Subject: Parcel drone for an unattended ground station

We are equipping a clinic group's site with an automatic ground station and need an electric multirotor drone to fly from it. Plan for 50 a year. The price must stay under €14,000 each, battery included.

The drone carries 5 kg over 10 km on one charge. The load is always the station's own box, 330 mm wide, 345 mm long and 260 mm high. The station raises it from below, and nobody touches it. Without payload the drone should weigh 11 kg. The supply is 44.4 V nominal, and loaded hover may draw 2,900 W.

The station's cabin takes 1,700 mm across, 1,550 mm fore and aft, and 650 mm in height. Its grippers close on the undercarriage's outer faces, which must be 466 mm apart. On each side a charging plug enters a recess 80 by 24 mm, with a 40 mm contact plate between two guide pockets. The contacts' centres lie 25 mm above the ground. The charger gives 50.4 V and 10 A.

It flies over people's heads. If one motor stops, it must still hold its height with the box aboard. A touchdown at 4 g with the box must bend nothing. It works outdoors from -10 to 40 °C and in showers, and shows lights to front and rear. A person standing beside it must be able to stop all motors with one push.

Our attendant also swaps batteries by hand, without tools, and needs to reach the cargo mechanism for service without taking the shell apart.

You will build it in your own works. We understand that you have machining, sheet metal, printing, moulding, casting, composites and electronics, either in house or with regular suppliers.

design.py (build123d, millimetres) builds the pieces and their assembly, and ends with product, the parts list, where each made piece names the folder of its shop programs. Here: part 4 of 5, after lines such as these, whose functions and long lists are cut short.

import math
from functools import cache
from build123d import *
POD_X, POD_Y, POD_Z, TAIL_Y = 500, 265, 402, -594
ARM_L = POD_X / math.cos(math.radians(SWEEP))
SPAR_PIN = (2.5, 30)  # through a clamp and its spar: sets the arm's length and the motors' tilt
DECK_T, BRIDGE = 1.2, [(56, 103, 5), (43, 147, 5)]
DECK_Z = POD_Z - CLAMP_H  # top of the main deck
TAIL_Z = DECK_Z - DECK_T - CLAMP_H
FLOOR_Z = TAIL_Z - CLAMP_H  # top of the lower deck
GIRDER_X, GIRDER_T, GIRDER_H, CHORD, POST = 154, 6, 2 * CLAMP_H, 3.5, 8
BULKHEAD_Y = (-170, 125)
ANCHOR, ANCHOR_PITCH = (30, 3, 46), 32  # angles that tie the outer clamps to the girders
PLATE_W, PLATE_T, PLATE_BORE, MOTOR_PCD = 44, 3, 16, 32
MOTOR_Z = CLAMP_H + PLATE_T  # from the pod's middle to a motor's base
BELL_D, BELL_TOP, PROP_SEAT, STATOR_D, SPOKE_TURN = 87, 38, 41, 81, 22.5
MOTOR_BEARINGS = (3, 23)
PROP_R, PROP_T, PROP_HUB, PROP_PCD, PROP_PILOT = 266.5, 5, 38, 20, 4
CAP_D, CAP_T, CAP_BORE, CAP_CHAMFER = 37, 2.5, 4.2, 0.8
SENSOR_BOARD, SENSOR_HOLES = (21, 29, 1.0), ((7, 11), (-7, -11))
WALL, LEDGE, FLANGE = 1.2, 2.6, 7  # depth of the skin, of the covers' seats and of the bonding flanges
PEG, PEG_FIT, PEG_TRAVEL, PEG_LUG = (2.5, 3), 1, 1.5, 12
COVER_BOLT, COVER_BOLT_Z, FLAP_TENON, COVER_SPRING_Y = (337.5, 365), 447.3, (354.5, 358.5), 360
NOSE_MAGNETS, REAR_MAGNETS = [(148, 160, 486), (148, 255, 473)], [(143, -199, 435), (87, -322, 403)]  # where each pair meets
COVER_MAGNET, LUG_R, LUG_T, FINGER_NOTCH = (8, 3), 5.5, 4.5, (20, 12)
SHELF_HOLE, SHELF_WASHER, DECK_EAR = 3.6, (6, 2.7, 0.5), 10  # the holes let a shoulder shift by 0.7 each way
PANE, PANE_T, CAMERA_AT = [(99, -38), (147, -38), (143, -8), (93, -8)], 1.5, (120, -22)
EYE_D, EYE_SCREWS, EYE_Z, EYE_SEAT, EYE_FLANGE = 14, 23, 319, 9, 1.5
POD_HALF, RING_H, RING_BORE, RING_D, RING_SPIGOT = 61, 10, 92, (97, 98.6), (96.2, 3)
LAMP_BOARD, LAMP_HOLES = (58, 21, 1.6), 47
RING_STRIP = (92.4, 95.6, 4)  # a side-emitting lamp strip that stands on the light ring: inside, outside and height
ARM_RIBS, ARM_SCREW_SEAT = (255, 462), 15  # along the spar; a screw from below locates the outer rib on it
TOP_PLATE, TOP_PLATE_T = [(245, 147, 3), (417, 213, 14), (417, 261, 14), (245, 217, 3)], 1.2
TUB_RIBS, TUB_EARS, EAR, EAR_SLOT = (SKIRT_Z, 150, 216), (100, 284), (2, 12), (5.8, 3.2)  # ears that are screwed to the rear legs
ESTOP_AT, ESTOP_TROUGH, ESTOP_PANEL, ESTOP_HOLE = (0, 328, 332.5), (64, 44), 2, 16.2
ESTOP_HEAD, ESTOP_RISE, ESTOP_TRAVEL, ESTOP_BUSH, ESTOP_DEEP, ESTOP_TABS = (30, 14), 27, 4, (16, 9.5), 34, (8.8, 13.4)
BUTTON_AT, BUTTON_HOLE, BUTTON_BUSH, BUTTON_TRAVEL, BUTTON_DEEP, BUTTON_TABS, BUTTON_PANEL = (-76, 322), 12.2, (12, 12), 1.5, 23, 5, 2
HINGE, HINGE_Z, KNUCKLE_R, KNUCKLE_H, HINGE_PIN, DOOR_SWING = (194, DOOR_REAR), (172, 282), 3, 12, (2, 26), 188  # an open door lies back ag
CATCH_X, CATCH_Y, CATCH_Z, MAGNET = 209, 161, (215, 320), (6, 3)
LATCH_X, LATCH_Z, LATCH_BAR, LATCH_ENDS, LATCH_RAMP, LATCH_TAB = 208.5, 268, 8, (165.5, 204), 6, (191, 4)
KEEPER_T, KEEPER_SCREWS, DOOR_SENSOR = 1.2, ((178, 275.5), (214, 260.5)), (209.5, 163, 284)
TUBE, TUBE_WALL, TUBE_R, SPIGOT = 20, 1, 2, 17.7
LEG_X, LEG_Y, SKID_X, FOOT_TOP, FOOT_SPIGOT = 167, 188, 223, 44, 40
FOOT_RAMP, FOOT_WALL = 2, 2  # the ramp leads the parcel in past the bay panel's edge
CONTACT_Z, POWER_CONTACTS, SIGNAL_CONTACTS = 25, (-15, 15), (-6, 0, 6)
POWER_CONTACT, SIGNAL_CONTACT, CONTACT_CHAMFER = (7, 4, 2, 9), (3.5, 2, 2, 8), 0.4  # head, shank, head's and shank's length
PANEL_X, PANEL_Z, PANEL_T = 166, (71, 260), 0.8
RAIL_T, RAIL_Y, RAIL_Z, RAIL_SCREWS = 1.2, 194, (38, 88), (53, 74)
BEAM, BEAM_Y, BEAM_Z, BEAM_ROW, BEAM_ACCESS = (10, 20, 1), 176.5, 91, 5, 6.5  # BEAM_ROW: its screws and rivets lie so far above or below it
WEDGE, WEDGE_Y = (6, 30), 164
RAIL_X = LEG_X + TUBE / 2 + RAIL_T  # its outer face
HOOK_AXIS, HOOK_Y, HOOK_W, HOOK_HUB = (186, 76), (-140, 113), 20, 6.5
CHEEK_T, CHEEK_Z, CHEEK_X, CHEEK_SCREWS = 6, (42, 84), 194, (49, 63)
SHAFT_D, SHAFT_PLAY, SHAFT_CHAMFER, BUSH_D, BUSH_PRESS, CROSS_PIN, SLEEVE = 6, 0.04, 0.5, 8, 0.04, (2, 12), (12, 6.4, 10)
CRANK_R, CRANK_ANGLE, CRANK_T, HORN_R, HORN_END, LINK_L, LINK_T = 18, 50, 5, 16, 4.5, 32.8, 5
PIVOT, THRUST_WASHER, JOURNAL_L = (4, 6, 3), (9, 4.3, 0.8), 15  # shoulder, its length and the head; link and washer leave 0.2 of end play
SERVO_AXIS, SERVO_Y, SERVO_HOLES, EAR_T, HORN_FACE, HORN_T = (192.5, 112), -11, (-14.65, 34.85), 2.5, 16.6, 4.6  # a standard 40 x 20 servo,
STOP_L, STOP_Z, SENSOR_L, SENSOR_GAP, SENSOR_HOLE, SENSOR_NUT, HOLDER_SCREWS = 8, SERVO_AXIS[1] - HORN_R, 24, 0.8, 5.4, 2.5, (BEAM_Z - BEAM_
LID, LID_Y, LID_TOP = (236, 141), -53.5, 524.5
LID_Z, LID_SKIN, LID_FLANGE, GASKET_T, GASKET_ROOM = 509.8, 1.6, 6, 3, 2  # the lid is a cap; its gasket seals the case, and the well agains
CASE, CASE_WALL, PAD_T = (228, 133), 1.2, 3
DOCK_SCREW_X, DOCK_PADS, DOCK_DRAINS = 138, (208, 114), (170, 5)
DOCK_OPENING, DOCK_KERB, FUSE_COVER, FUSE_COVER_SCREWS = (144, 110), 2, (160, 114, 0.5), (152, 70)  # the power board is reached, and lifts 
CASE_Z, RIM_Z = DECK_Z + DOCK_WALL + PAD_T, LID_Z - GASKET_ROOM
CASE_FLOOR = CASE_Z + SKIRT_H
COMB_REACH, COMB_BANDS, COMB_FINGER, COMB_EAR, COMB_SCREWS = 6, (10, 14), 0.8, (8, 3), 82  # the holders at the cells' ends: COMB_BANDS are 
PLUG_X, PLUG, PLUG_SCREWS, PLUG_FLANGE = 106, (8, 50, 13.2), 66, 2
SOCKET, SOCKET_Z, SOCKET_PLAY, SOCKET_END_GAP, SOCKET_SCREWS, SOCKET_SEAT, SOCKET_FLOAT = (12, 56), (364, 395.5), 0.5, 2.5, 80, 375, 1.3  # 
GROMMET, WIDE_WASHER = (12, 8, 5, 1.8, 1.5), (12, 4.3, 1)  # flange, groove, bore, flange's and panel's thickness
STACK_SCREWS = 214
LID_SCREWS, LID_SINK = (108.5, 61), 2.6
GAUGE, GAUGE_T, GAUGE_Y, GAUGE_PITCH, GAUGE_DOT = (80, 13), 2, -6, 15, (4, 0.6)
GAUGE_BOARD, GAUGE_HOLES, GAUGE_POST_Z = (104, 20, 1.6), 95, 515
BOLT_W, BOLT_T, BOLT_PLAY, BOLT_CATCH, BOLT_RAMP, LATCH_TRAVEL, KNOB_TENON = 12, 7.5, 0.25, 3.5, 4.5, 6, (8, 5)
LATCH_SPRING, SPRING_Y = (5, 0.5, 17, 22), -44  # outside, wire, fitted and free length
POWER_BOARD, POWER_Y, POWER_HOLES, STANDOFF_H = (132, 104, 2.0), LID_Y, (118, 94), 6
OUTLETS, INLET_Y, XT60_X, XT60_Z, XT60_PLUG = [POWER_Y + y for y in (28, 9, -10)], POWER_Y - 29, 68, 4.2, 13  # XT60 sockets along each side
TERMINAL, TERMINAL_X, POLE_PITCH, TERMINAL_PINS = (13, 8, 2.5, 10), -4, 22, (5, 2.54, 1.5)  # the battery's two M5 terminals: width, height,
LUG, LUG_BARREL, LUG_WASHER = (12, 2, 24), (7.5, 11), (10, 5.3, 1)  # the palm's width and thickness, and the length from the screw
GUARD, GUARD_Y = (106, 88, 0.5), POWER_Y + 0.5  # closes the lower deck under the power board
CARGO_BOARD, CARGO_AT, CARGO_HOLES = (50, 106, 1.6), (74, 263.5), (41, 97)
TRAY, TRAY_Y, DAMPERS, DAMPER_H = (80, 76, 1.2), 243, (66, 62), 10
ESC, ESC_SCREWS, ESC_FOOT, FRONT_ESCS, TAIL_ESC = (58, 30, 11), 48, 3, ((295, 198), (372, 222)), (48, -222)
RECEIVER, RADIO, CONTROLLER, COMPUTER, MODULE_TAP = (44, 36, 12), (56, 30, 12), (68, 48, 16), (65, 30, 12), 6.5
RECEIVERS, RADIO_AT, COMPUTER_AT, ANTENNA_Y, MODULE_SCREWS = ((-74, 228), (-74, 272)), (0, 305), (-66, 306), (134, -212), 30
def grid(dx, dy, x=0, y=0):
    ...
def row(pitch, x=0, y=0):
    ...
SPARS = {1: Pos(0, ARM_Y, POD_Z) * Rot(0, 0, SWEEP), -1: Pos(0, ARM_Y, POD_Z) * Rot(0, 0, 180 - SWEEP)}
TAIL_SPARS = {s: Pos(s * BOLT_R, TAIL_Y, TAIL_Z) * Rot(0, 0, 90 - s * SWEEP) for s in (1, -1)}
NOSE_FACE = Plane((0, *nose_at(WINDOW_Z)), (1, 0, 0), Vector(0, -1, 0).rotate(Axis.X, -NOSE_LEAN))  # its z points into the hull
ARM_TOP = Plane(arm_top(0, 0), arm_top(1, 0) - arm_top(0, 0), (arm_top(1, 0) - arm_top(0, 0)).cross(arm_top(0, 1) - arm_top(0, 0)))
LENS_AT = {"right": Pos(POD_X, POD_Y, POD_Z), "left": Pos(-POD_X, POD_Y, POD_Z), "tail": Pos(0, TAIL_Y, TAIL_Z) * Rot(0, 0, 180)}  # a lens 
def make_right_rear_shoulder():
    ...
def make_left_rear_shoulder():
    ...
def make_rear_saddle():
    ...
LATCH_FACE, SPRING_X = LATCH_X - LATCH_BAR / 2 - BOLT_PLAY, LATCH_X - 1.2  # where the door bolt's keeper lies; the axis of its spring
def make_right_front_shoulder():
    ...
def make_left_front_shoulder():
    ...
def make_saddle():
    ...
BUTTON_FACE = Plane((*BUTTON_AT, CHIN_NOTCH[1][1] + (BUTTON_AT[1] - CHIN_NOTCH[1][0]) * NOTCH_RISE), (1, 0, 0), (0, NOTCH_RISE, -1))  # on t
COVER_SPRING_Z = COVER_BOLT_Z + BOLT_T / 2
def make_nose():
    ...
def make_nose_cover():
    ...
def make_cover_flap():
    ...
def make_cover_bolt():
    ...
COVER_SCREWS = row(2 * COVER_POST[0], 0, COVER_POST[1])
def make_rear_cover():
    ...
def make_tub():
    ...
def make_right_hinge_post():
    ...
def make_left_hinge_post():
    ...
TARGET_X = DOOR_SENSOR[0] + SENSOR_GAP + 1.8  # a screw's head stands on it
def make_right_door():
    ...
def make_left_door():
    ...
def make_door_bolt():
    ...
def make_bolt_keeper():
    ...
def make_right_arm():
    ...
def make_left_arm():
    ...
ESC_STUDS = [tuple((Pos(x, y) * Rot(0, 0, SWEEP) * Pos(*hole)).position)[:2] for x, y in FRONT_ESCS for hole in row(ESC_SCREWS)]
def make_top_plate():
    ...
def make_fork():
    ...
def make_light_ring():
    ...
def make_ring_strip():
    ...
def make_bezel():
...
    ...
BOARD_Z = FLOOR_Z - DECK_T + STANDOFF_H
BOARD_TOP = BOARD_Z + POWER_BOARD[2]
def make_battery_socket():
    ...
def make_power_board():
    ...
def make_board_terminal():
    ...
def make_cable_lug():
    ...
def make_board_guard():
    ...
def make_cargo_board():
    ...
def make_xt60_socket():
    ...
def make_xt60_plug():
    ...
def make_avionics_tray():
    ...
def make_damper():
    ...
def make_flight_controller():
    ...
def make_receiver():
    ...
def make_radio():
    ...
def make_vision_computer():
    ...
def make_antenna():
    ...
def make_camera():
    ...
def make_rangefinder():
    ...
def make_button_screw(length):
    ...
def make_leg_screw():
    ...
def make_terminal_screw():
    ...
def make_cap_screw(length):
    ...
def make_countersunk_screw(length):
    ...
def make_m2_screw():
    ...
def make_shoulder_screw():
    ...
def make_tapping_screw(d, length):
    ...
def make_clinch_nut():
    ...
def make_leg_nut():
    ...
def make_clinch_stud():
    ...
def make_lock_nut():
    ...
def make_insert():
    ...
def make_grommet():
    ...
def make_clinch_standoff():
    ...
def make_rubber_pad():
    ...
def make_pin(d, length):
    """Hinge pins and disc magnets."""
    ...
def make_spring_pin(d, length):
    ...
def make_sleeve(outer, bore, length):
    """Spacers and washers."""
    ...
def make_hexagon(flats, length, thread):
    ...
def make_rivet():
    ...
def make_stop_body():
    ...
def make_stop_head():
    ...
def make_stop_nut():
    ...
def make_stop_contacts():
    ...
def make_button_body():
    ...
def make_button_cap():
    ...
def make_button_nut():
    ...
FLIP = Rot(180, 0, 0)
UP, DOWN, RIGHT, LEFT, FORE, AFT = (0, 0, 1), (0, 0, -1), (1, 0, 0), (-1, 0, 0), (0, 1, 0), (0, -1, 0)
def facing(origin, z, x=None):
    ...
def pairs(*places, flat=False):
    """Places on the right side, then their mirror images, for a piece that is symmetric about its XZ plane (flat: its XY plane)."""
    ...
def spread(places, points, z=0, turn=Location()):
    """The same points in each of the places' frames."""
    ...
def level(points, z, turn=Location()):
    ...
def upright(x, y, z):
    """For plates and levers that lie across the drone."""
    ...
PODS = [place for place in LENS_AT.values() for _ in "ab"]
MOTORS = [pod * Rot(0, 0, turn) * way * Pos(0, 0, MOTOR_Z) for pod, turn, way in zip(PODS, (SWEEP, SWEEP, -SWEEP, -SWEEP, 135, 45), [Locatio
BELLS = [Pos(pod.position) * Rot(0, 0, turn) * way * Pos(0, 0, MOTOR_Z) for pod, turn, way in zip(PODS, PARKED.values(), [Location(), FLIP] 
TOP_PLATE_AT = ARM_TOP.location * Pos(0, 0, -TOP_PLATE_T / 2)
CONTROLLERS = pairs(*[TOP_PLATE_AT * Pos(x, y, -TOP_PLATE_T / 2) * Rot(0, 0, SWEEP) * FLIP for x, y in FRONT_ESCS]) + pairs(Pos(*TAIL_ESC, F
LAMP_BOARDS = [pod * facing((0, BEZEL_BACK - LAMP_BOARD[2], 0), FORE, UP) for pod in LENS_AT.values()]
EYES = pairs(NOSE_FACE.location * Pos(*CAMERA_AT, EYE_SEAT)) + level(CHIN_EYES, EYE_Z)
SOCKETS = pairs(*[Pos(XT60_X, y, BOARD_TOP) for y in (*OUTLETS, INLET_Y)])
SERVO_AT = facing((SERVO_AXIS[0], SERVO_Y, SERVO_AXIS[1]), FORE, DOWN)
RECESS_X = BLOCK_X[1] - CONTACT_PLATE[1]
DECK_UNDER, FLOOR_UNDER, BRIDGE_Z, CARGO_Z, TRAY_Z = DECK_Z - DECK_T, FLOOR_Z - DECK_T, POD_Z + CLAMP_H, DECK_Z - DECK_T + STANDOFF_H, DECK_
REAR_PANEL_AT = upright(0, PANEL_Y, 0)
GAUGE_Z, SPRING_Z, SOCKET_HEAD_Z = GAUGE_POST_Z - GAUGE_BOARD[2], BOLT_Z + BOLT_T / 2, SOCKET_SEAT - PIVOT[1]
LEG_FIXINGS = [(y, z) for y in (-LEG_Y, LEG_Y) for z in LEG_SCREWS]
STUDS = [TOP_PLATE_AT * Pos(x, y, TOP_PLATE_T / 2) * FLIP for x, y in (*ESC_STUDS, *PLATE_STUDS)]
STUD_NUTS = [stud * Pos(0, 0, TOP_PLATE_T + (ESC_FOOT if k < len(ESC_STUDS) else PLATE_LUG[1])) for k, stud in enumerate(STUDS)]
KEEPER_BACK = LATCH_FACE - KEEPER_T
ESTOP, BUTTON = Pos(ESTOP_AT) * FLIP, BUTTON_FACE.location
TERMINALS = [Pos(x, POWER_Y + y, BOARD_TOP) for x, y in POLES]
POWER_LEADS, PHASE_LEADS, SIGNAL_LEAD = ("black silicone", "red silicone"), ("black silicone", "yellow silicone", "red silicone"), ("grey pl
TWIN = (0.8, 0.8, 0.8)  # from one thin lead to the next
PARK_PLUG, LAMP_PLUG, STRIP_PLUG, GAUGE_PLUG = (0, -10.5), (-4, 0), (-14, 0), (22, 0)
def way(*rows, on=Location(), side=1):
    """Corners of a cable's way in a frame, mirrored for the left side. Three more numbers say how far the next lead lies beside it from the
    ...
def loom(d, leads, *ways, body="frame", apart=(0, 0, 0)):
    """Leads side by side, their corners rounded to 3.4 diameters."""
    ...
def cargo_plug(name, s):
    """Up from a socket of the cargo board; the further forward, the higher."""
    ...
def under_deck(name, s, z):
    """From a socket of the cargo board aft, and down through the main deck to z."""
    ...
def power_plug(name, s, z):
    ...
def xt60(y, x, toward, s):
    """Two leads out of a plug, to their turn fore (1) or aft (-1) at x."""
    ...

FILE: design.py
def arm_cables(s):
    spar, inner, outer, upper, lower = (dict(on=frame, side=s) for frame in (SPARS[1], *CONTROLLERS[:2], *MOTORS[:2]))
    end, park = ESC[0] / 2, (*PARK_PLUG, -PLATE_T - SENSOR_BOARD[2])

    def to_arm(name, v):
        start = cargo_plug(name, s)
        x, _, z = start[1][0]
        return start + way((x, 205, z), *([(-40, 165 + v, z)] if s < 0 else []))

    return [
        *loom(4, POWER_LEADS, xt60(OUTLETS[0], 100, 1, s), way((100, 35, 349, -4.5, 0, 0), side=s), way((103, -28, 8, -3, 4.5, 0), (190, -28, 8, 0, 4.5, 0), (256, -21, 7), **spar),
              way((-end, 8, 5, 0, -4.5, 0), **inner)),
        *loom(4, POWER_LEADS, xt60(OUTLETS[1], 112, 1, s), way((112, 35, 349, -4.5, 0, 0), side=s),
              way((114, -28, -2, -3, 4.5, 0), (190, -28, -2, 0, 4.5, 0), (325, -24, 0), **spar), way((-end, 8, 5, 0, -4.5, 0), **outer)),
        *loom(3, PHASE_LEADS, way((end, -7, 5, 0, -3.8, 0), **inner), way((366, 27, 4, 0, 3.4, 0), (ARM_L, 27, 4), **spar), way((0, 28, 0, 0, 3.4, 0), **upper)),
        *loom(3, PHASE_LEADS, way((end, 8, 5, 0, 3.6, 0), **outer), way((447, -27, 0, 0, -3.4, 0), (ARM_L, -27, 0), **spar), way((0, 28, 0, 0, 3.4, 0), **lower)),
        *loom(2.5, SIGNAL_LEAD, way((end, 12, 3), **inner), way((356, -27, 22), (445, -30, 10), (ARM_L, -28, 10), **spar), way(park, **upper)),
        *loom(2.5, SIGNAL_LEAD, way((end, -10, 3), **outer), way((440, 18, 10), (468, 18.5, -8), (492, 26, -11), (ARM_L, 28, -11), **spar), way(park, **lower)),
        *loom(2.5, SIGNAL_LEAD, to_arm("bus", 32), way((150, 32, 14), (200, 22, 14), (256, 18, 8), **spar), way((-end, -9, 5), **inner)),
        *loom(2.5, SIGNAL_LEAD, way((end, 3, 3), **inner), way((-end, -2, 3), **outer)),
        *loom(1.2, POWER_LEADS, to_arm("lamp", 26), way((148, 27, 10), (200, 18, 10), (255, 23, -2), (300, 26, -8), (500, 31, -4), **spar),
              way((*LAMP_PLUG, 0), on=LAMP_BOARDS[0], side=s), apart=TWIN),
        *loom(1.2, POWER_LEADS, way((*STRIP_PLUG, 0, 1.5, 0, 0), (*STRIP_PLUG, -7), on=LAMP_BOARDS[0], side=s),
              way((20, 42, -20, -2, 1, 1.5), (20, 42.2, RING_H + RING_SPIGOT[1] + RING_STRIP[2] - POD_HALF, -3, 1.4, 0), on=PODS[0], side=s)),
    ]


def tail_cables(s):
    """The right leg of the fork leads to the upper motor, the left one to the lower."""
    spar, unit, pod = (dict(on=frame, side=s) for frame in (TAIL_SPARS[1], CONTROLLERS[4], Pos(0, TAIL_Y, TAIL_Z)))
    end = ESC[0] / 2
    return [
        *loom(4, POWER_LEADS, xt60(OUTLETS[2], 114, -1, s), way((114, -108, 349, 4.5, -2.5, 0), (48, -146, 360, 5, -2.5, 0), side=s), way((-end, 0, 7, 0, 5, 0), **unit)),
        *loom(3, PHASE_LEADS, way((end, -3, 6, 0, 3.4, 0), **unit), way((300, 38, -14, 0, -2.6, 2.6), (272, 29, -15, 0, 0, 3.4), (238, 0, -21), (215, -20, -13), (180, -19, -2),
                (70, -18, 3 * s), (42, -17.5, 9 * s, 0, 0, 3.6), (28, -1, 17.5 * s, 2.4 * s, 2 * s, 1.6), (19, 8.7, MOTOR_Z * s, 2 * s, 2.6 * s, 0), **spar)),
        *loom(2.5, SIGNAL_LEAD, way((end, 10, 6), **unit), way((308, 27, -15), (284, 21, -16), (250, -2, -21), (222, -25, -13), (180, -25, -2), (120, -23, -6 * s),
                                                               (60, -19, -5 * s), **spar),
              way((45, 6, -4 * s), (36, -25, 15 * s), (20, -19, 17.5 * s), (-6, -16, 17.5 * s), (-7.4, -7.4, 20 * s), **pod)),
    ]


def gear_cables(s):
    shank = RECESS_X - POWER_CONTACT[3]
    return [
        # The servo's and sensors' leads follow rail and legs, clear of the doorway
        *loom(3, SIGNAL_LEAD, under_deck("servo", s, 345.5), way((100, 149.5, 345.5), (164, 149.5, 345.5), (164, -140, 345.5), (178.8, -168, 335), (178.8, -184, 310),
                                                                 (178.8, -184, 125), (181.5, -160, 94), (181.5, -70, 94), (192.5, -52, 90), (192.5, -33, 90), side=s),
              way((10.1, 0, -22), on=SERVO_AT, side=s)),
        *loom(2.5, SIGNAL_LEAD, under_deck("sensors", s, 354), way((106, 156.5, 354), (128, 156.5, 345.5), (166, 156.5, 345.5), (178.6, 168, 325), (178.6, 168, 120), (181.5, 145, 94),
                                                                   (181.5, 70, 94), (SENSOR_X, 52, STOP_Z), (SENSOR_X, SENSOR_Y + SENSOR_L, STOP_Z), side=s)),
        *loom(2.5, SIGNAL_LEAD, under_deck("sensors", s, 357), way((106, 153, 357), (128, 153, 345.5), (170, 153, 345.5), (177, DOOR_SENSOR[1], 320), (177, *DOOR_SENSOR[1:]),
                                                                   (DOOR_SENSOR[0] - SENSOR_L, *DOOR_SENSOR[1:]), side=s)),
        *loom(3, POWER_LEADS, way((shank, 0, CONTACT_Z, 0, -30, 0), (221.5, -7, 28, 4, -26, 0), (SKID_X, -31, 29, 4, 0, 0), (SKID_X, -49, 11), (225, -190, 11, 3.6, -3.6, 0),
                                  (166.5, -189, 11, 0, -3.6, 0), (166.5, -189, 398, -2, -3.6, 0), (138, -150, 398, -3, -2.5, 0),
                                  (124, -140, 366, -3.6, 0, 0), (98, -114, 362), (98, INLET_Y, 349, -4, -4, 0), (XT60_X + XT60_PLUG, INLET_Y, BOARD_TOP + XT60_Z, 0, -5, 0),
                                  side=s)),
        *loom(1.2, SIGNAL_LEAD * 3, way((RECESS_X - SIGNAL_CONTACT[3], 0, CONTACT_Z, 0, -6, 0), (221, -1, 23, 1.4, -6, 0), (222, -31, 23, 1.4, 0, 0), (SKID_X, -46, 6),
                                        (225, -190, 6, 1.4, -1.4, 0), (162.5, -189, 7, 0, -1.4, 0), (162.5, -189, 391),
                                       (136, -157, 391, -1.1, -1, 0), (122, -148, 371, -1, -1.2, 0), (60, -122, 371, -1, -1.2, 0), side=s),
              [[p, Vector(-1.4 * s)] for p, _ in power_plug("station", s, 362)[::-1]]),
    ]


def avionics_cables():
    low, side, z = TRAY_Z + TRAY[2], CONTROLLER[0] / 2, DECK_Z + RECEIVER[2]
    rear, front, port = *(TRAY_Y + k * CONTROLLER[1] / 2 for k in (-1, 1)), COMPUTER_AT[1] + COMPUTER[1] / 2
    link = cargo_plug("link", -1)[0][0]
    cables = [
        *loom(4, SIGNAL_LEAD, under_deck("supply", -1, 364), way((16, 148, 368), (16, 100, 368), (-42, 40, 370)), power_plug("cargo", -1, 370)[::-1]),
        *loom(4, SIGNAL_LEAD, under_deck("supply", 1, 356), way((84, 112, 352), (56, 50, 366)), power_plug("cargo", 1, 368)[::-1]),
        *loom(2.5, SIGNAL_LEAD, way((PLUG_X - SOCKET[0] / 2, -76, 374)), power_plug("battery", 1, 374)[::-1]),
        *loom(2.5, SIGNAL_LEAD, power_plug("computer", -1, 374), way((-56, -20, 374), (-56, 40, 374), (-14, 70, 374), (-14, 96, 394), (-14, 180, 394), (-46, 204, 396),
                                                                            (-46, 226, 418), (-44, COMPUTER_AT[1], 418), (-44, COMPUTER_AT[1], z))),
        *loom(1.2, POWER_LEADS, way((0, 0, -BUTTON_DEEP, BUTTON_TABS, 0, 0), on=BUTTON), way((*BUTTON_AT, 368, 1.4, 0, 0), (-91, 140, 368), (-91, 110, 368), (-50, -10, 364)),
              [[p, Vector(1.4)] for p, _ in power_plug("button", -1, 364)[::-1]]),
        *loom(2.5, SIGNAL_LEAD, way((-40, 296, z), (-40, 296, low + 11), (-24, 284, low + 11), (-24, front, low + 11))),
        *loom(2.5, SIGNAL_LEAD, way(tuple(link), (link.X, link.Y, low + 10), (side, link.Y, low + 10))),
        *loom(2.5, SIGNAL_LEAD, under_deck("tail bus", 1, 364), way((92, 112, 364), (126, 84, 366), (130, -110, 364), (130, -180, 363), (88, -208, 343)),
              way((-7, ESC[1] / 2, 5), on=CONTROLLERS[4])),
        *loom(2.5, SIGNAL_LEAD, way((12, -ESC[1] / 2, 4), on=CONTROLLERS[4]), way((12, -ESC[1] / 2, 4), on=CONTROLLERS[4], side=-1)),
        *loom(1.2, POWER_LEADS, under_deck("tail lamp", 1, 371), way((94, 112, 371), (130, 88, 371), (135, -100, 361), (131, -160, 357), (131, -183, 357), (96, -222, 356),
                                                                     (84, -285, 352)),
              way((290, 25, -8), (262, 4, -19), (232, -27, -22), (180, -27, -10), (60, -19, -10), on=TAIL_SPARS[1]),
              way((45, 6, -10), (37, -24, -8), on=Pos(0, TAIL_Y, TAIL_Z)), way((*LAMP_PLUG, 0), on=LAMP_BOARDS[2]), apart=TWIN),
        *loom(2.8, SIGNAL_LEAD, way((-16.2, ANTENNA_Y[0] + 16.2, BRIDGE_Z + 7), (-84, 186, 436), (-84, 196, z - 6), (-84, RECEIVERS[0][1] - RECEIVER[1] / 2, z - 6))),
        *loom(2.8, SIGNAL_LEAD, way((-23, ANTENNA_Y[1], z - 6), (-60, ANTENNA_Y[1], z - 6), (-126.7, -140, z - 5), (-126.7, 90, z - 5), (-110, 130, z - 7.5),
                                    (-110, RECEIVERS[1][1], z - 6), (RECEIVERS[1][0] - RECEIVER[0] / 2, RECEIVERS[1][1], z - 6))),
        *loom(2.5, SIGNAL_LEAD, way((0, 298, z), (0, 298, low + 11), (0, front, low + 11))),
    ]
    for s, y in ((1, 232), (-1, 260)):
        plug, tab, stop, tips = cargo_plug("stop", s)[0][0], s * ESTOP_TABS[0] / 2, ESTOP_AT[1], ESTOP_AT[2] + ESTOP_DEEP
        cables += [
            *loom(3, SIGNAL_LEAD, power_plug("controller", s, 360), way((20, 45, 360), (7, 95, low + 6), (7, rear, low + 6), side=s)),
            *loom(2.5, SIGNAL_LEAD, way((-62, y, z), (-62, y, low + 11), (-side, y, low + 11))),
            *loom(2.5, SIGNAL_LEAD, way((0, 0, 12), (0, 0, 24), on=EYES[0], side=s), way(*[(70, 336, 394), (-46, 336, 394)] * (s > 0), (-74 + 12 * s, 336, z - 6), (-74 + 12 * s, port, z - 6))),
            *loom(1.2, POWER_LEADS, way((*plug, *TWIN), (plug.X, plug.Y, 402 - 2 * s), (tab, stop + 2, 402 - 2 * s), (tab, stop + 2, tips + 11, 0, 1.4, 0),
                                        (tab, stop, tips + 4.5, 0, ESTOP_TABS[1], 0), (tab, stop, tips))),
        ]
    cables += [*loom(2.5, SIGNAL_LEAD, way((0, 4, 12), (0, 4, 30), on=EYES[2]), way((-42, 333, z - 6), (-42, port, z - 6))),
               *loom(1.2, SIGNAL_LEAD * 4, way((0, 4, 20), on=EYES[3]), way((44, 330, 412), (12, 290, low + 13), (12, front, low + 11)), apart=(1.4, 0, 0))]
    return cables


def battery_leads(s, finish):
    """One pole: two leads down the pack to its plug, and two from the socket to their lug on the power board."""
    y, mouth, z = LID_Y + s * POLE_PITCH / 2, TERMINAL_X + LUG[2], BOARD_TOP + TERMINAL[1] + LUG_BARREL[0] / 2
    return [*loom(6, [finish] * 2, way((PLUG_X, y, MANAGER_Z, 0, 7, 0), (PLUG_X, y, CASE_FLOOR + 6)), body="battery"),
            *loom(6, [finish] * 2, way((PLUG_X - SOCKET[0] / 2, y, 370, 0, 6.5, 0), (80, y, 370), (48, y, z), (mouth + 5, y, z), (mouth, y, z, 0, 3, 0)))]


def harness():
    pack = [*battery_leads(1, POWER_LEADS[0]), *battery_leads(-1, POWER_LEADS[1]),
            *loom(1.2, SIGNAL_LEAD * 6, way((GAUGE_PLUG[0], GAUGE_Y, MANAGER_Z + 2), (GAUGE_PLUG[0], GAUGE_Y, GAUGE_Z)), body="battery", apart=(1.25, 0, 0)),
            *loom(1.2, SIGNAL_LEAD * 5, way((PLUG_X, LID_Y - 21.5, MANAGER_Z), (PLUG_X, LID_Y - 21.5, CASE_FLOOR + 6)), body="battery", apart=(1.3, 0, 0))]
    return pack + avionics_cables() + [cable for s in (1, -1) for cable in arm_cables(s) + tail_cables(s) + gear_cables(s)]


def copies(name, *numbers):
    """copies("Leg", 1, 4): Leg-1 to Leg-4; copies("Leg", 2): Leg-2."""
    return [f"{name}-{k}" for k in range(numbers[0], numbers[-1] + 1)]


def share(name, each, k):
    """The copies that belong to the k-th of several like groups."""
    return copies(name, each * (k - 1) + 1, each * k)


def put(names, way=None, travel=30, **more):
    names = [names] if isinstance(names, str) else names
    return {"put": names, **({"from": list(way), "travel": travel} if way else {}), **more}


def joined(how, firsts, seconds):
    """Joins one to one, or each of several to the same copy."""
    return [[a, b, how] for a, b in zip(firsts, [seconds] * len(firsts) if isinstance(seconds, str) else seconds)]


def tapped(points, z0, z1, d=3, pitch=0.5):
    return [{"male": False, "d": d, "pitch": pitch, "from": [x, y, z0], "to": [x, y, z1]} for x, y in points]


if __name__ == "__main__":
    screw_5, screw_6, screw_8, screw_16 = map(make_button_screw, (5, 6, 8, 16))
    bolt, clinch_nut, standoff = make_cap_screw(50), make_clinch_nut(), make_clinch_standoff()
    small_tapping, tapping = make_tapping_screw(2.2, 6.5), make_tapping_screw(2.9, 9.5)
    centred = Pos(0, 0, -TOP_PLATE_T / 2)
    leg_screw, leg_nut, stud = make_leg_screw(), make_leg_nut(), make_clinch_stud()
    deck_nuts = level(FLOOR_NUTS, FLOOR_UNDER, FLIP) + level(MAIN_NUTS, DECK_UNDER, FLIP) + level(TAIL_OUTER, DECK_Z)
    tail_bolts = level(TAIL_INNER, DECK_Z) + level(TAIL_OUTER, FLOOR_UNDER, FLIP)
    clamps = [at * Rot(0, 0, 180 * (k < 2)) * facing((0, 0, 0), RIGHT, FORE)  # the tail's slits face outboard
              for k, at in enumerate(TAIL_CLAMP_AT + FRONT_CLAMP_AT + POD_CLAMP_AT)]
    cover_spring = facing((0, COVER_SPRING_Y, COVER_SPRING_Z), FORE)
    link_pins = [facing((x, HORN_Y, z), FORE) for x, z in (CRANK_PIN, HORN_PIN)]
    bushes = [facing((HOOK_AXIS[0], y + s * CHEEK_T / 2, HOOK_AXIS[1]), (0, s, 0)) for y, s in zip((*CHEEK_Y, MOUNT_Y), (1, -1, 1))]

    assembly = Compound(children=[
        Pos(0, 0, FLOOR_UNDER) * make_lower_deck(),  # Lower deck-1
        Pos(0, 0, DECK_UNDER) * make_main_deck(),  # Main deck-1
        Pos(0, 0, BRIDGE_Z) * make_bridge(),  # Bridge-1
        *[facing((s * GIRDER_X, 0, TAIL_Z), RIGHT, FORE) * make_girder() for s in (1, -1)],  # Girder
        upright(0, BULKHEAD_Y[0], TAIL_Z) * make_rear_bulkhead(),  # Rear bulkhead-1
        upright(0, BULKHEAD_Y[1], TAIL_Z) * make_front_bulkhead(),  # Front bulkhead-1
        *[at * upright(0, 0, 0) * make_tail_web() for at in WEB_AT],  # Tail web
        *[at * make_root_anchor() for at in pairs(facing((BULKHEAD_HALF, ANCHOR_Y, DECK_UNDER), AFT, LEFT), flat=True)],  # Root anchor
        *[at * screw_8 for at in pairs(*[facing((BULKHEAD_HALF - ANCHOR[1], y, TAIL_Z), LEFT) for y in ANCHOR_SCREWS])],  # Anchor screw
        *[at * screw_8 for at in level(DECK_SCREWS, FLOOR_UNDER, FLIP) + level(DECK_SCREWS, DECK_Z)],  # Deck screw
        *[at * screw_16 for at in pairs(*[facing((GIRDER_X + GIRDER_T / 2, y, TAIL_Z), RIGHT) for y in BULKHEAD_Y])],  # Bulkhead screw
        *[at * clinch_nut for at in deck_nuts + spread(MOTORS[1::2], POD_BOLTS) + level(OUTER_BOLTS, DECK_UNDER - ANCHOR[1], FLIP)],  # Clinch nut
        *[at * standoff for at in level(grid(*POWER_HOLES, 0, POWER_Y), FLOOR_UNDER) + level(grid(*CARGO_HOLES, *CARGO_AT), DECK_UNDER)],  # Standoff
        *[at * make_front_spar() for at in SPARS.values()],  # Front spar
        *[at * make_tail_spar() for at in TAIL_SPARS.values()],  # Tail spar
        *[at * make_spar_clamp() for at in clamps],  # Spar clamp
        *[at * Pos(u, 0, 0) * make_spring_pin(*SPAR_PIN) for at in SPARS.values() for u in PINNED],  # Spar pin
        Pos(0, TAIL_Y, TAIL_Z) * make_tail_hub(),  # Tail hub-1
        *[at * bolt for at in tail_bolts + level(INNER_BOLTS, BRIDGE_Z + DECK_T) + level(OUTER_BOLTS, BRIDGE_Z) + spread(MOTORS[::2], POD_BOLTS)],  # Clamp bolt
        # rotor drives
        *[at * make_motor_plate() for at in MOTORS[::2]],  # Motor plate
        *[at * make_lower_motor_plate() for at in MOTORS[1::2]],  # Lower motor plate
        *[at * make_motor_base() for at in MOTORS],  # Motor base
        *[at * make_motor_stator() for at in MOTORS],  # Motor stator
        *[at * make_motor_coils() for at in MOTORS],  # Motor coils
        *[at * Pos(0, 0, z) * make_motor_bearing() for at in MOTORS for z in MOTOR_BEARINGS],  # Motor bearing
        *[at * make_motor_bell() for at in BELLS],  # Motor bell
        *[at * make_motor_magnets() for at in BELLS],  # Motor magnets
        *[at * make_countersunk_screw(8) for at in spread(MOTORS, MOTOR_SCREWS, -PLATE_T, FLIP)],  # Motor screw
        *[at * Pos(0, 0, -PLATE_T - SENSOR_BOARD[2]) * make_park_board() for at in MOTORS],  # Park board

        *[at * make_m2_screw() for at in spread(MOTORS, SENSOR_HOLES, -PLATE_T - SENSOR_BOARD[2], FLIP)],  # Park board screw
        *[at * Pos(0, 0, PROP_SEAT) * make_upper_propeller() for at in BELLS[::2]],  # Upper propeller
        *[at * Pos(0, 0, PROP_SEAT + PROP_T) * FLIP * make_lower_propeller() for at in BELLS[1::2]],  # Lower propeller
        *[at * Pos(0, 0, PROP_SEAT + PROP_T) * make_propeller_cap() for at in BELLS],  # Propeller cap
        *[at * make_countersunk_screw(12) for at in spread(BELLS, PROP_SCREWS, PROP_SEAT + PROP_T + CAP_T)],  # Propeller screw
        *[at * make_speed_controller() for at in CONTROLLERS],  # Speed controller
        *[at * screw_6 for at in level(TAIL_ESC_SCREWS, FLOOR_Z + ESC_FOOT)],  # Controller screw
        # shell
        Location() * make_right_rear_shoulder(),  # Right rear shoulder-1
        Location() * make_left_rear_shoulder(),  # Left rear shoulder-1
        Location() * make_right_front_shoulder(),  # Right front shoulder-1
        Location() * make_left_front_shoulder(),  # Left front shoulder-1
        *[at * make_sleeve(*SHELF_WASHER) for at in level(SHELF_SCREWS, DECK_UNDER, FLIP)],  # Shoulder washer
        *[at * small_tapping for at in level(SHELF_SCREWS, DECK_UNDER - SHELF_WASHER[2], FLIP)],  # Shoulder screw
        Location() * make_saddle(),  # Saddle-1
        Location() * make_rear_saddle(),  # Rear saddle-1
        Location() * make_nose(),  # Nose-1
        Location() * make_nose_cover(),  # Nose cover-1
        Location() * make_cover_bolt(),  # Cover bolt-1
        Location() * make_cover_flap(),  # Cover flap-1
        Location() * make_rear_cover(),  # Rear cover-1
        *[at * make_insert() for at in level(COVER_SCREWS, DECK_Z, FLIP)],  # Cover insert
        *[at * screw_6 for at in level(COVER_SCREWS, DECK_UNDER, FLIP)],  # Cover screw
        *[at * make_pin(*COVER_MAGNET) for at in pairs(*[facing(place, way) for way in (DOWN, UP) for place in NOSE_MAGNETS + REAR_MAGNETS])],  # Cover magnet
        Location() * make_tub(),  # Tub-1
        *[at * make_tapping_screw(2.9, 6.5) for at in pairs(*[facing((LEG_X - TUBE / 2 - EAR[0], -LEG_Y, z), LEFT) for z in TUB_EARS])],  # Tub screw
        Location() * make_right_hinge_post(),  # Right hinge post-1
        Location() * make_left_hinge_post(),  # Left hinge post-1
        Location() * make_right_door(),  # Right door-1
        Location() * make_left_door(),  # Left door-1
        *[at * make_pin(*HINGE_PIN) for at in pairs(*[Pos(*HINGE, z - HINGE_PIN[1] / 2) for z in HINGE_Z])],  # Hinge pin
        *[at * make_pin(*MAGNET) for at in pairs(*[facing((CATCH_X, CATCH_Y, z), way) for way in (LEFT, RIGHT) for z in CATCH_Z])],  # Door magnet
        *[at * make_door_bolt() for at in pairs(Pos(0, 0, LATCH_Z), flat=True)],  # Door bolt
        *[facing((s * (LATCH_FACE - KEEPER_T / 2), 0, 0), RIGHT, FORE) * make_bolt_keeper() for s in (1, -1)],  # Bolt keeper
        *[at * small_tapping for at in pairs(*[facing((KEEPER_BACK, y, z), LEFT) for y, z in KEEPER_SCREWS])],  # Keeper screw
        *[at * make_hook_sensor() for at in pairs(facing(DOOR_SENSOR, RIGHT))],  # Door sensor
        *[at * make_hexagon(8, SENSOR_NUT, 5) for at in pairs(facing((LATCH_FACE, *DOOR_SENSOR[1:]), RIGHT, FORE), facing((KEEPER_BACK, *DOOR_SENSOR[1:]), LEFT, FORE))],  # Door sensor nut
        *[at * make_tapping_screw(2.2, 4.5) for at in pairs(facing((TARGET_X, *DOOR_SENSOR[1:]), LEFT))],  # Target screw
        Location() * make_right_arm(),  # Right arm-1
        Location() * make_left_arm(),  # Left arm-1
        Location() * make_fork(),  # Fork-1
        *[at * centred * make_top_plate() for at in pairs(TOP_PLATE_AT, flat=True)],  # Top plate
        *[at * stud for at in pairs(*STUDS)],  # Plate stud
        *[at * make_lock_nut() for at in pairs(*STUD_NUTS)],  # Stud nut
        *[at * facing((ARM_RIBS[1], 0, -ARM_SCREW_SEAT), DOWN) * make_tapping_screw(2.9, 6.5) for at in SPARS.values()],  # Fairing screw
        *[at * Pos(0, 0, -POD_HALF) * make_light_ring() for at in PODS[:4:2]],  # Light ring
        *[at * Pos(0, 0, RING_H + RING_SPIGOT[1] - POD_HALF) * make_ring_strip() for at in PODS[:4:2]],  # Ring strip
        *[at * make_bezel() for at in LENS_AT.values()],  # Bezel
        *[at * make_lens() for at in PODS[:4:2]],  # Front lens
        LENS_AT["tail"] * make_lens(),  # Tail lens-1
        *[at * make_lamp_board() for at in LAMP_BOARDS],  # Lamp board
        *[at * small_tapping for at in spread(LAMP_BOARDS, row(LAMP_HOLES), 0, FLIP)],  # Lamp screw
        NOSE_FACE.location * make_right_window(),  # Right window-1
        NOSE_FACE.location * make_left_window(),  # Left window-1
        *[at * Pos(0, 0, -PANE_T / 2) * make_pane() for at in pairs(NOSE_FACE.location * Pos(0, 0, PANE_T / 2), flat=True)],  # Pane
        REAR_PANEL_AT * make_rear_panel(),  # Rear panel-1
        # landing gear
        *[at * make_leg() for at in pairs(Pos(LEG_X, -LEG_Y), Pos(LEG_X, LEG_Y))],  # Leg
        *[at * leg_nut for at in pairs(*[facing((LEG_X - TUBE / 2 + TUBE_WALL, y, z), RIGHT) for y, z in LEG_FIXINGS])],  # Leg nut
        *[at * leg_screw for at in pairs(*[facing((BULKHEAD_HALF, y, z), LEFT) for y, z in LEG_FIXINGS])],  # Leg screw
        *[at * make_right_foot() for at in (Pos(LEG_X, LEG_Y), Pos(-LEG_X, -LEG_Y) * Rot(0, 0, 180))],  # Right foot
        *[at * make_left_foot() for at in (Pos(LEG_X, -LEG_Y) * Rot(0, 0, 180), Pos(-LEG_X, LEG_Y))],  # Left foot
        *[Pos(s * SKID_X, 0, TUBE / 2) * make_skid() for s in (1, -1)],  # Skid
        *[at * make_charging_block() for at in pairs(Pos(SKID_X, 0))],  # Charging block
        *[at * make_power_contact() for at in pairs(*[facing((RECESS_X, y, CONTACT_Z), RIGHT) for y in POWER_CONTACTS])],  # Power contact
        *[at * make_signal_contact() for at in pairs(*[facing((RECESS_X, y, CONTACT_Z), RIGHT) for y in SIGNAL_CONTACTS])],  # Signal contact
        upright(0, LEG_Y - TUBE / 2, sum(PANEL_Z) / 2) * make_bay_panel(),  # Bay panel-1
        # cargo hooks
        *[facing((x, 0, 0), RIGHT, FORE) * make_rail() for x in (RAIL_X - RAIL_T, -RAIL_X)],  # Rail
        Pos(BEAM_X, 0, BEAM_Z) * make_right_torque_tube(),  # Right torque tube-1
        Pos(-BEAM_X, 0, BEAM_Z) * make_left_torque_tube(),  # Left torque tube-1
        *[at * make_rivet() for at in pairs(*[facing((RAIL_X, y, z), RIGHT) for y, z in RIVETS])],  # Rail rivet
        *[at * make_parcel_guide() for at in pairs(*[Pos(RAIL_X - RAIL_T, s * WEDGE_Y, BEAM_Z - BEAM[1] / 2) for s in (-1, 1)])],  # Parcel guide
        *[at * tapping for at in pairs(*[facing((RAIL_X, y, z), RIGHT) for y in (-LEG_Y, LEG_Y) for z in RAIL_SCREWS])],  # Rail screw
        *[at * make_cheek() for at in pairs(*[upright(HOOK_AXIS[0], y, HOOK_AXIS[1]) for y in CHEEK_Y], flat=True)],  # Cheek
        *[at * make_servo_mount() for at in pairs(upright(HOOK_AXIS[0], MOUNT_Y, HOOK_AXIS[1]), flat=True)],  # Servo mount
        *[at * screw_8 for at in pairs(*[facing((RAIL_X - RAIL_T - BEAM[2] * ((y, z) in BEAM_SCREWS), y, z), LEFT) for y, z in RAIL_HOLES])],  # Cheek screw
        *[at * make_bush() for at in pairs(*bushes, facing((SERVO_AXIS[0], HOLDER_Y - CHEEK_T / 2, SERVO_AXIS[1]), AFT))],  # Bush
        *[facing((s * HOOK_AXIS[0], 0, HOOK_AXIS[1]), FORE, LEFT) * make_hook_shaft() for s in (1, -1)],  # Hook shaft
        *[at * make_hook() for at in pairs(*[upright(HOOK_AXIS[0], y, HOOK_AXIS[1]) for y in HOOK_Y], flat=True)],  # Hook
        *[at * make_crank() for at in pairs(upright(HOOK_AXIS[0], CRANK_Y, HOOK_AXIS[1]), flat=True)],  # Crank
        *[at * make_spring_pin(*CROSS_PIN) for at in pairs(*[Pos(HOOK_AXIS[0], y, HOOK_AXIS[1]) for y in (*HOOK_Y, CRANK_Y)])],  # Cross pin
        *[at * make_sleeve(*SLEEVE) for at in pairs(facing((HOOK_AXIS[0], CRANK_Y - CRANK_T / 2, HOOK_AXIS[1]), AFT))],  # Shaft sleeve
        *[at * make_link() for at in pairs(upright(CRANK_PIN[0], LINK_Y, CRANK_PIN[1]) * Rot(0, 0, LINK_ANGLE), flat=True)],  # Link
        *[at * make_shoulder_screw() for at in pairs(*link_pins)],  # Link screw
        *[at * make_sleeve(*THRUST_WASHER) for at in pairs(*link_pins)],  # Link washer
        *[at * make_servo() for at in pairs(SERVO_AT)],  # Servo
        *[at * make_servo_horn() for at in pairs(SERVO_AT * Rot(0, 0, -HORN_OPEN))],  # Servo horn
        *[at * make_sleeve(SHAFT_D - SHAFT_PLAY, 3.2, JOURNAL_L) for at in pairs(SERVO_AT * Pos(0, 0, HORN_FACE))],  # Horn journal
        *[at * make_button_screw(20) for at in pairs(SERVO_AT * Pos(0, 0, HORN_FACE + JOURNAL_L))],  # Journal screw
        *[at * screw_8 for at in pairs(*[facing((x, SERVO_Y + EAR_T, z), FORE) for x, z in SERVO_SCREWS])],  # Servo screw
        *[at * make_hexagon(5.5, STOP_L, 3) for at in pairs(facing((RAIL_X, STOP_Y, STOP_Z), RIGHT, UP))],  # Horn stop
        *[at * screw_6 for at in pairs(facing((RAIL_X - RAIL_T - BEAM[2], STOP_Y, STOP_Z), LEFT))],  # Stop screw
        *[at * make_sensor_holder() for at in pairs(upright(SERVO_AXIS[0], HOLDER_Y, SERVO_AXIS[1]), flat=True)],  # Sensor holder
        *[at * make_hook_sensor() for at in pairs(facing((SENSOR_X, SENSOR_Y, STOP_Z), AFT))],  # Hook sensor
        *[at * make_hexagon(8, SENSOR_NUT, 5) for at in pairs(*[facing((SENSOR_X, HOLDER_Y + s * CHEEK_T / 2, STOP_Z), (0, s, 0), UP) for s in (-1, 1)])],  # Sensor nut
        # electronics
        Pos(0, POWER_Y, BOARD_Z) * make_power_board(),  # Power board-1
        Pos(0, GUARD_Y, FLOOR_Z) * make_board_guard(),  # Board guard-1
        *[at * make_xt60_socket() for at in SOCKETS],  # XT60 socket
        *[at * make_xt60_plug() for at in SOCKETS],  # XT60 plug
        *[at * make_board_terminal() for at in TERMINALS],  # Board terminal
        *[at * Pos(0, 0, TERMINAL[1]) * make_cable_lug() for at in TERMINALS],  # Cable lug
        *[at * Pos(0, 0, TERMINAL[1] + LUG[1]) * make_sleeve(*LUG_WASHER) for at in TERMINALS],  # Terminal washer
        *[at * Pos(0, 0, TERMINAL[1] + LUG[1] + LUG_WASHER[2]) * make_terminal_screw() for at in TERMINALS],  # Terminal screw
        Pos(*CARGO_AT, CARGO_Z) * make_cargo_board(),  # Cargo board-1
        *[at * screw_6 for at in level(grid(*POWER_HOLES, 0, POWER_Y), BOARD_TOP) + level(grid(*CARGO_HOLES, *CARGO_AT), CARGO_Z + CARGO_BOARD[2])],  # Board screw
        *[at * make_damper() for at in level(grid(*DAMPERS, 0, TRAY_Y), DECK_Z)],  # Damper
        *[at * screw_5 for at in level(grid(*DAMPERS, 0, TRAY_Y), DECK_UNDER, FLIP) + level(grid(*DAMPERS, 0, TRAY_Y), TRAY_Z + TRAY[2])],  # Damper screw
        Pos(0, TRAY_Y, TRAY_Z) * make_avionics_tray(),  # Avionics tray-1
        Pos(0, TRAY_Y, TRAY_Z + TRAY[2]) * make_flight_controller(),  # Flight controller-1
        *[at * make_receiver() for at in level(RECEIVERS, DECK_Z)],  # Receiver
        Pos(*RADIO_AT, DECK_Z) * make_radio(),  # Radio-1
        Pos(*COMPUTER_AT, DECK_Z) * make_vision_computer(),  # Vision computer-1
        *[Pos(0, y, z) * make_antenna() for y, z in zip(ANTENNA_Y, (BRIDGE_Z + DECK_T, DECK_Z))],  # Antenna
        *[at * screw_6 for at in level(module_screws(*MODULES), DECK_UNDER, FLIP) + level(module_screws((0, ANTENNA_Y[0])), BRIDGE_Z, FLIP)],  # Module screw
        *[at * make_camera() for at in EYES[:3]],  # Camera
        EYES[3] * make_rangefinder(),  # Rangefinder-1
        *[at * small_tapping for at in spread(EYES, row(EYE_SCREWS), EYE_FLANGE)],  # Sensor screw
        ESTOP * make_stop_body(),  # Stop button-1
        ESTOP * make_stop_head(),  # Stop button head-1
        ESTOP * make_stop_nut(),  # Stop button nut-1
        ESTOP * make_stop_contacts(),  # Stop button contacts-1
        BUTTON * make_button_body(),  # Power button-1
        BUTTON * make_button_cap(),  # Power button cap-1
        BUTTON * Pos(0, 0, BUTTON_PANEL - WALL) * make_button_nut(),  # Power button nut-1
        # battery
        Location() * make_battery_dock(),  # Battery dock-1
        *[at * screw_6 for at in level(DOCK_SCREWS, DECK_Z + 2)],  # Dock screw
        *[at * make_rubber_pad() for at in level(grid(*DOCK_PADS, 0, LID_Y), CASE_Z - PAD_T, FLIP)],  # Dock pad
        Pos(0, LID_Y, KERB_Z) * make_fuse_cover(),  # Fuse cover-1
        *[at * small_tapping for at in level(FUSE_COVER_HOLES, KERB_Z + FUSE_COVER[2])],  # Fuse cover screw
        Location() * make_battery_socket(),  # Battery socket-1
        *[at * make_insert() for at in level(SOCKET_HOLES, SOCKET_SEAT, FLIP)],  # Socket insert
        *[at * make_grommet() for at in level(SOCKET_HOLES, SOCKET_SEAT, FLIP)],  # Socket grommet
        *[at * make_sleeve(*WIDE_WASHER) for at in level(SOCKET_HOLES, SOCKET_HEAD_Z)],  # Socket washer
        *[at * make_shoulder_screw() for at in level(SOCKET_HOLES, SOCKET_SEAT, FLIP)],  # Socket screw
        Location() * make_battery_case(),  # Battery case-1
        Pos(0, 0, CASE_FLOOR) * make_battery_plug(),  # Battery plug-1
        *[at * tapping for at in level(PLUG_HOLES, CASE_FLOOR - PLUG_FLANGE, FLIP)],  # Plug screw
        *[Pos(0, y, CELL_Z) * make_cell() for y in CELL_Y],  # Cell
        *[Pos(0, LID_Y) * Rot(0, 0, turn) * make_cell_holder() for turn in (0, 180)],  # Cell holder
        Pos(0, 0, MANAGER_Z) * make_pack_manager(),  # Pack manager-1
        *[at * tapping for at in level(row(STACK_SCREWS, 0, LID_Y), MANAGER_Z + 2) + level(COMB_HOLES, COMB_Z + COMB_EAR[1])],  # Stack screw
        Location() * make_battery_lid(),  # Battery lid-1
        Pos(0, 0, LID_Z - GASKET_T) * make_lid_gasket(),  # Lid gasket-1
        *[at * make_tapping_screw(2.9, 22) for at in level(LID_HOLES, LID_TOP - LID_SINK)],  # Lid screw
        Location() * make_battery_bolt(),  # Battery bolt-1
        Location() * make_bolt_knob(),  # Bolt knob-1
        *[at * make_bolt_spring() for at in (facing((0, SPRING_Y, SPRING_Z), FORE), *pairs(facing((SPRING_X, LATCH_ENDS[1], LATCH_Z), FORE)), cover_spring)],  # Bolt spring
        Pos(0, GAUGE_Y, LID_TOP - GAUGE_T) * make_gauge_lens(),  # Gauge lens-1
        Pos(0, GAUGE_Y, GAUGE_Z) * make_gauge_board(),  # Gauge board-1
        *[at * small_tapping for at in level(row(GAUGE_HOLES, 0, GAUGE_Y), GAUGE_Z, FLIP)],  # Lid fitting screw
    ])

    # ---- Order of assembly
    def drive_steps(k):
        """A motor on its plate with the park sensor; a lower plate carries the pod's nuts."""
        up, down = (UP, DOWN) if k % 2 else (DOWN, UP)
        motor = [f"Motor {part}-{k}" for part in ("base", "stator", "coils", "bell", "magnets")] + share("Motor bearing", 2, k)
        plate = [put(f"Motor plate-{(k + 1) // 2}")] if k % 2 else [put(f"Lower motor plate-{k // 2}"), put(share("Clinch nut", 4, 5 + k // 2), up)]
        return {"group": f"drive {k}", "steps": [*plate, put(motor, up, 60), put(share("Motor screw", 4, k), down), put(f"Park board-{k}", down),
                                                 put(share("Park board screw", 2, k), down)]}

    def pod_steps(k, lens, front):
        """What goes into a pod once its spars are in."""
        return [put(f"@drive {2 * k - 1}", UP, 80), put(f"@drive {2 * k}", DOWN, 80), put(share("Clamp bolt", 4, 4 + k), UP, 110), put(f"@lamp {k}", front), put(lens, front)]

    def lamp_steps(k, back):
        return {"group": f"lamp {k}", "steps": [put(f"Bezel-{k}"), put(f"Lamp board-{k}", back), put(share("Lamp screw", 2, k), back)]}

    def along(frame, s=1):
        return [round(s * c, 5) for c in Plane(frame).x_dir]

    def arm_steps(k, s, name):
        top = [s * ARM_TOP.z_dir.X, ARM_TOP.z_dir.Y, ARM_TOP.z_dir.Z]
        under, nuts = [-c for c in top], share("Stud nut", len(STUDS), k)
        return [drive_steps(2 * k - 1), drive_steps(2 * k), lamp_steps(k, AFT),
                {"group": f"controllers {k}", "steps": [put(f"Top plate-{k}"), put(share("Plate stud", len(STUDS), k), top), put(share("Speed controller", 2, k), under),
                                                        put(nuts[:len(ESC_STUDS)], under)]},
                {"group": f"ring {k}", "steps": [put(f"Light ring-{k}"), put(f"Ring strip-{k}", UP)]},
                {"group": f"arm {k}", "steps": [put(f"{name} arm-1"), put(share("Spar clamp", 2, 4 + k), UP, 90), put(f"Front spar-{k}", along(SPARS[s], -1), 330),
                                                put(f"Spar pin-{2 * k}", UP, 90), put(f"Fairing screw-{k}", DOWN), *pod_steps(k, f"Front lens-{k}", FORE),
                                                put(f"@ring {k}", DOWN), put(f"@controllers {k}", top), put(nuts[len(ESC_STUDS):], under, 70)]}]

    def gear_steps(k, s, name):
        out, inward, feet = (s, 0, 0), (-s, 0, 0), [f"Right foot-{k}", f"Left foot-{k}"][::s]
        cheeks, bushes, hooks, pins = share("Cheek", 2, k), share("Bush", 4, k), share("Hook", 2, k), share("Cross pin", 3, k)
        bearers = [{"group": f"bearer {bush}", "steps": [put(plate), put(bush, side)]} for plate, bush, side in zip((*cheeks, f"Servo mount-{k}"), bushes, (FORE, AFT, FORE))]
        return [*bearers,
                {"group": f"hook shaft {k}", "steps": [put(f"Hook shaft-{k}"), put(f"Crank-{k}", FORE, 140), put(pins[2], UP), put(f"Shaft sleeve-{k}", AFT, 165),
                                                       put(f"@bearer {bushes[2]}", AFT, 155), put(hooks[0], AFT, 40), put(hooks[1], FORE, 40), put(pins[:2], UP),
                                                       put(f"@bearer {bushes[0]}", AFT), put(f"@bearer {bushes[1]}", FORE), put([f"Servo-{k}", f"Servo horn-{k}"], out, 40),
                                                       put(share("Servo screw", 4, k), FORE, 9),
                                                       put([*share("Link washer", 2, k), f"Horn journal-{k}"], FORE), put([f"Link-{k}", f"Journal screw-{k}"], FORE),
                                                       put(share("Link screw", 2, k), FORE)]},
                {"group": f"sensor {k}", "steps": [put(f"Sensor holder-{k}"), put(bushes[3], AFT), put(f"Hook sensor-{k}", FORE), put(f"Sensor nut-{2 * k - 1}", AFT),
                                                   put(f"Sensor nut-{2 * k}", FORE)]},
                {"group": f"rail {k}", "steps": [put(f"Rail-{k}"), put(f"{name} torque tube-1", inward), put(share("Rail rivet", len(RIVETS), k), out),
                                                 put(share("Parcel guide", 2, k), inward), put(f"Horn stop-{k}", out), put(f"Stop screw-{k}", inward),
                                                 put(f"@hook shaft {k}", out, 40), put(f"@sensor {k}", FORE), put(share("Cheek screw", len(RAIL_HOLES), k), inward)]},
                {"group": f"charging block {k}", "steps": [put(f"Charging block-{k}"), put(share("Power contact", 2, k) + share("Signal contact", 3, k), out)]},
                *[{"group": f"leg {n}", "steps": [put(f"Leg-{n}"), put(share("Leg nut", 2, n), out)]} for n in (2 * k - 1, 2 * k)],
                {"group": f"gear {k}", "steps": [put(f"Skid-{k}"), put(feet[0], FORE), put(feet[1], AFT), put(f"@charging block {k}", UP),
                                                 *[put(f"@leg {n}", UP, 50) for n in (2 * k - 1, 2 * k)],
                                                 put(f"@rail {k}", path=[[0, 0, 10], [70 * s, 0, 0]]), put(share("Rail screw", 4, k), out)]}]

    def shoulder_steps(k, s, name):
        """A front shoulder with its door bolt; it is pushed aft onto the rear one's pegs."""
        out, inward = (s, 0, 0), (-s, 0, 0)
        return [{"group": f"keeper {k}", "steps": [put(f"Bolt keeper-{k}"), put(f"Door sensor-{k}", inward), put(f"Door sensor nut-{2 * k - 1}", out),
                                                   put(f"Door sensor nut-{2 * k}", inward)]},
                {"group": f"shoulder {k}", "steps": [put(f"{name} front shoulder-1"), put(f"Door bolt-{k}", inward), put(f"Bolt spring-{k + 1}", inward),
                                                     put(f"@keeper {k}", inward), put(share("Keeper screw", 2, k), inward)]},
                put(f"@shoulder {k}", path=[[0, PEG[1] + 1, 0], [160 * s, 0, 0]])]

    def door_steps(k, s, name):
        magnets = share("Door magnet", 4, k)
        return [{"group": f"door {k}", "steps": [put(f"{name} door-1"), put([*magnets[2:], f"Target screw-{k}"], (-s, 0, 0))]}, put(magnets[:2], (s, 0, 0)),
                put(f"@door {k}", (s, 0, 0), 50, aside={f"Door bolt-{k}": [0, LATCH_TRAVEL, 0]}), put(share("Hinge pin", 2, k), path=[[0, 0, 28], [30 * s, 0, 0]])]

    def angle_steps(k, name, way):
        return [{"group": f"angle {k}", "steps": [put(name), put(share("Clinch nut", 2, 16 + k), DOWN)]}, put(f"@angle {k}", way, 40)]

    def cover_magnets(row):
        """Rows 1 and 2 lie in the front and rear shoulders, 3 and 4 in the nose and rear cover; the right side's come first."""
        return share("Cover magnet", 2, row) + share("Cover magnet", 2, 4 + row)

    def cover_steps(row, name, hinge, angle, slide, fittings=(), **more):
        """A cover is slid in by its tongues while it is tilted, and then swung down."""
        return [put(cover_magnets(row), UP), {"group": f"cover {row}", "steps": [put(name), put([*cover_magnets(row + 2), *fittings], DOWN)]},
                put(f"@cover {row}", turn={"at": [0, *hinge], "axis": list(RIGHT), "angle": angle},
                    path=[[0, round(slide * math.cos(math.radians(angle)), 2), round(slide * math.sin(math.radians(angle)), 2)], [0, 0, 90]], **more)]

    SIDES = ((1, 1, "Right"), (2, -1, "Left"))
    inside = list(NOSE_FACE.z_dir)
    outside = [-c for c in inside]
    order = [
        put("Lower deck-1"), put(copies("Clinch nut", 1, 8) + copies("Standoff", 1, 4), DOWN), put("Board guard-1", UP),
        put(copies("Girder", 1, 2), UP), put(["Rear bulkhead-1", "Front bulkhead-1", *copies("Tail web", 1, 2)], UP, 50), put(share("Deck screw", len(DECK_SCREWS), 1), DOWN),
        *[step for k, s, _ in SIDES for step in (put(share("Bulkhead screw", 2, k), (s, 0, 0)), *angle_steps(k, f"Root anchor-{k}", UP),
                                                 put(share("Anchor screw", 2, k), (-s, 0, 0)))],
        {"group": "power board", "steps": [put("Power board-1"), put(copies("XT60 socket", 1, 8) + copies("Board terminal", 1, 2), UP, 40)]},
        put("@power board", UP, 50), put(copies("Board screw", 1, 4), UP), put(copies("XT60 plug", 1, 4), path=[[10, 0, 0], [0, 0, 50]]),
        put(copies("XT60 plug", 5, 8), path=[[-10, 0, 0], [0, 0, 50]]),
        put(copies("Speed controller", 5, 6), UP, 50), put(copies("Controller screw", 1, 4), UP),
        drive_steps(5), drive_steps(6), lamp_steps(3, FORE),
        {"group": "fork", "steps": [put("Fork-1"), put("Tail hub-1", UP, 90), *[put(f"Tail spar-{k}", along(TAIL_SPARS[s]), 310) for k, s, _ in SIDES],
                                    *pod_steps(3, "Tail lens-1", AFT),
                                    *[put(share("Spar clamp", 2, k), along(TAIL_SPARS[s]), 100) for k, s, _ in SIDES]]},
        put("@fork", UP, 90),
        {"group": "socket", "steps": [put("Battery socket-1"), put(copies("Socket grommet", 1, 2), DOWN)]},
        {"group": "dock", "steps": [put("Battery dock-1"), put(copies("Socket insert", 1, 2), DOWN), put("@socket", DOWN, 40), put(copies("Socket washer", 1, 2), DOWN),
                                    put(copies("Socket screw", 1, 2), DOWN), put(copies("Dock pad", 1, 4), UP, 140)]},
        {"group": "main deck", "steps": [
            put("Main deck-1"), put(copies("Clinch nut", 9, 16) + copies("Standoff", 5, 8), DOWN),
            put([*copies("Clinch nut", 17, 20), *copies("Receiver", 1, 2), "Radio-1", "Vision computer-1", "Antenna-2", *copies("Damper", 1, 4), "Cargo board-1"], UP),
            put(copies("Module screw", 1, 10) + copies("Damper screw", 1, 4), DOWN), put(["Avionics tray-1", *copies("Board screw", 5, 8)], UP),
            put(["Flight controller-1", *copies("Damper screw", 5, 8)], UP)]},
        put("@main deck", UP, 60), put(share("Deck screw", len(DECK_SCREWS), 2) + copies("Clamp bolt", 1, 4), UP, 60), put(copies("Clamp bolt", 5, 8), DOWN, 60),
        put("@dock", UP, 40), put(copies("Dock screw", 1, 4), UP),
        # The socket's leads are bolted to the power board through the dock's floor
        *[put(copies(name, 1, 2), UP, 170) for name in ("Cable lug", "Terminal washer", "Terminal screw")], put("Fuse cover-1", UP, 140), put(copies("Fuse cover screw", 1, 4), UP, 140),
        # The root clamps are bolted loosely; they are drawn tight once the spars are in and pinned
        {"group": "bridge", "steps": [put("Bridge-1"), put("Antenna-1", UP), put(copies("Module screw", 11, 12), DOWN)]},
        put(copies("Spar clamp", 5, 8), UP), put("@bridge", UP), put(copies("Clamp bolt", 9, 16), UP, 60),
        *[put(f"{name} rear shoulder-1", UP, 180) for _, _, name in SIDES], *[step for side in SIDES for step in shoulder_steps(*side)], put("Saddle-1", UP, 40),
        put(copies("Shoulder washer", 1, 8), DOWN), put(copies("Shoulder screw", 1, 8), DOWN),  # with the shoulders pressed against saddle and dock
        {"group": "tub", "steps": [put("Tub-1"), *[put(f"{name} hinge post-1", (s, 0, 0)) for _, s, name in SIDES], put("Rear panel-1", AFT, 130)]}, put("@tub", DOWN, 80),
        *[step for k, s, name in SIDES for step in (*gear_steps(k, s, name), put(f"@gear {k}", DOWN, 340), put(share("Leg screw", 4, k) + share("Tub screw", 2, k), (-s, 0, 0), 20))],
        put("Bay panel-1", path=[[0, -FOOT_RAMP - 1, 0], [0, 0, -340]]),
        *[{"group": f"window {k}", "steps": [put(f"{name} window-1"), put(f"Pane-{k}", outside), put(f"Camera-{k}", inside), put(share("Sensor screw", 2, k), inside)]}
          for k, _, name in SIDES],
        {"group": "nose", "steps": [put("Nose-1"), put(["Camera-3", "Rangefinder-1"], UP, 40), put(copies("Sensor screw", 5, 8), UP),
                                    put(["Stop button-1", "Stop button head-1"], DOWN, 40), put("Stop button nut-1", UP), put("Stop button contacts-1", UP),
                                    put(["Power button-1", "Power button cap-1"], BUTTON_FACE.z_dir), put("Power button nut-1", -BUTTON_FACE.z_dir),
                                    put("Bolt spring-4", AFT, 40), put("Cover bolt-1", AFT), put("Cover flap-1", UP), put("@window 1", outside), put("@window 2", outside)]},
        put("@nose", FORE, 110),
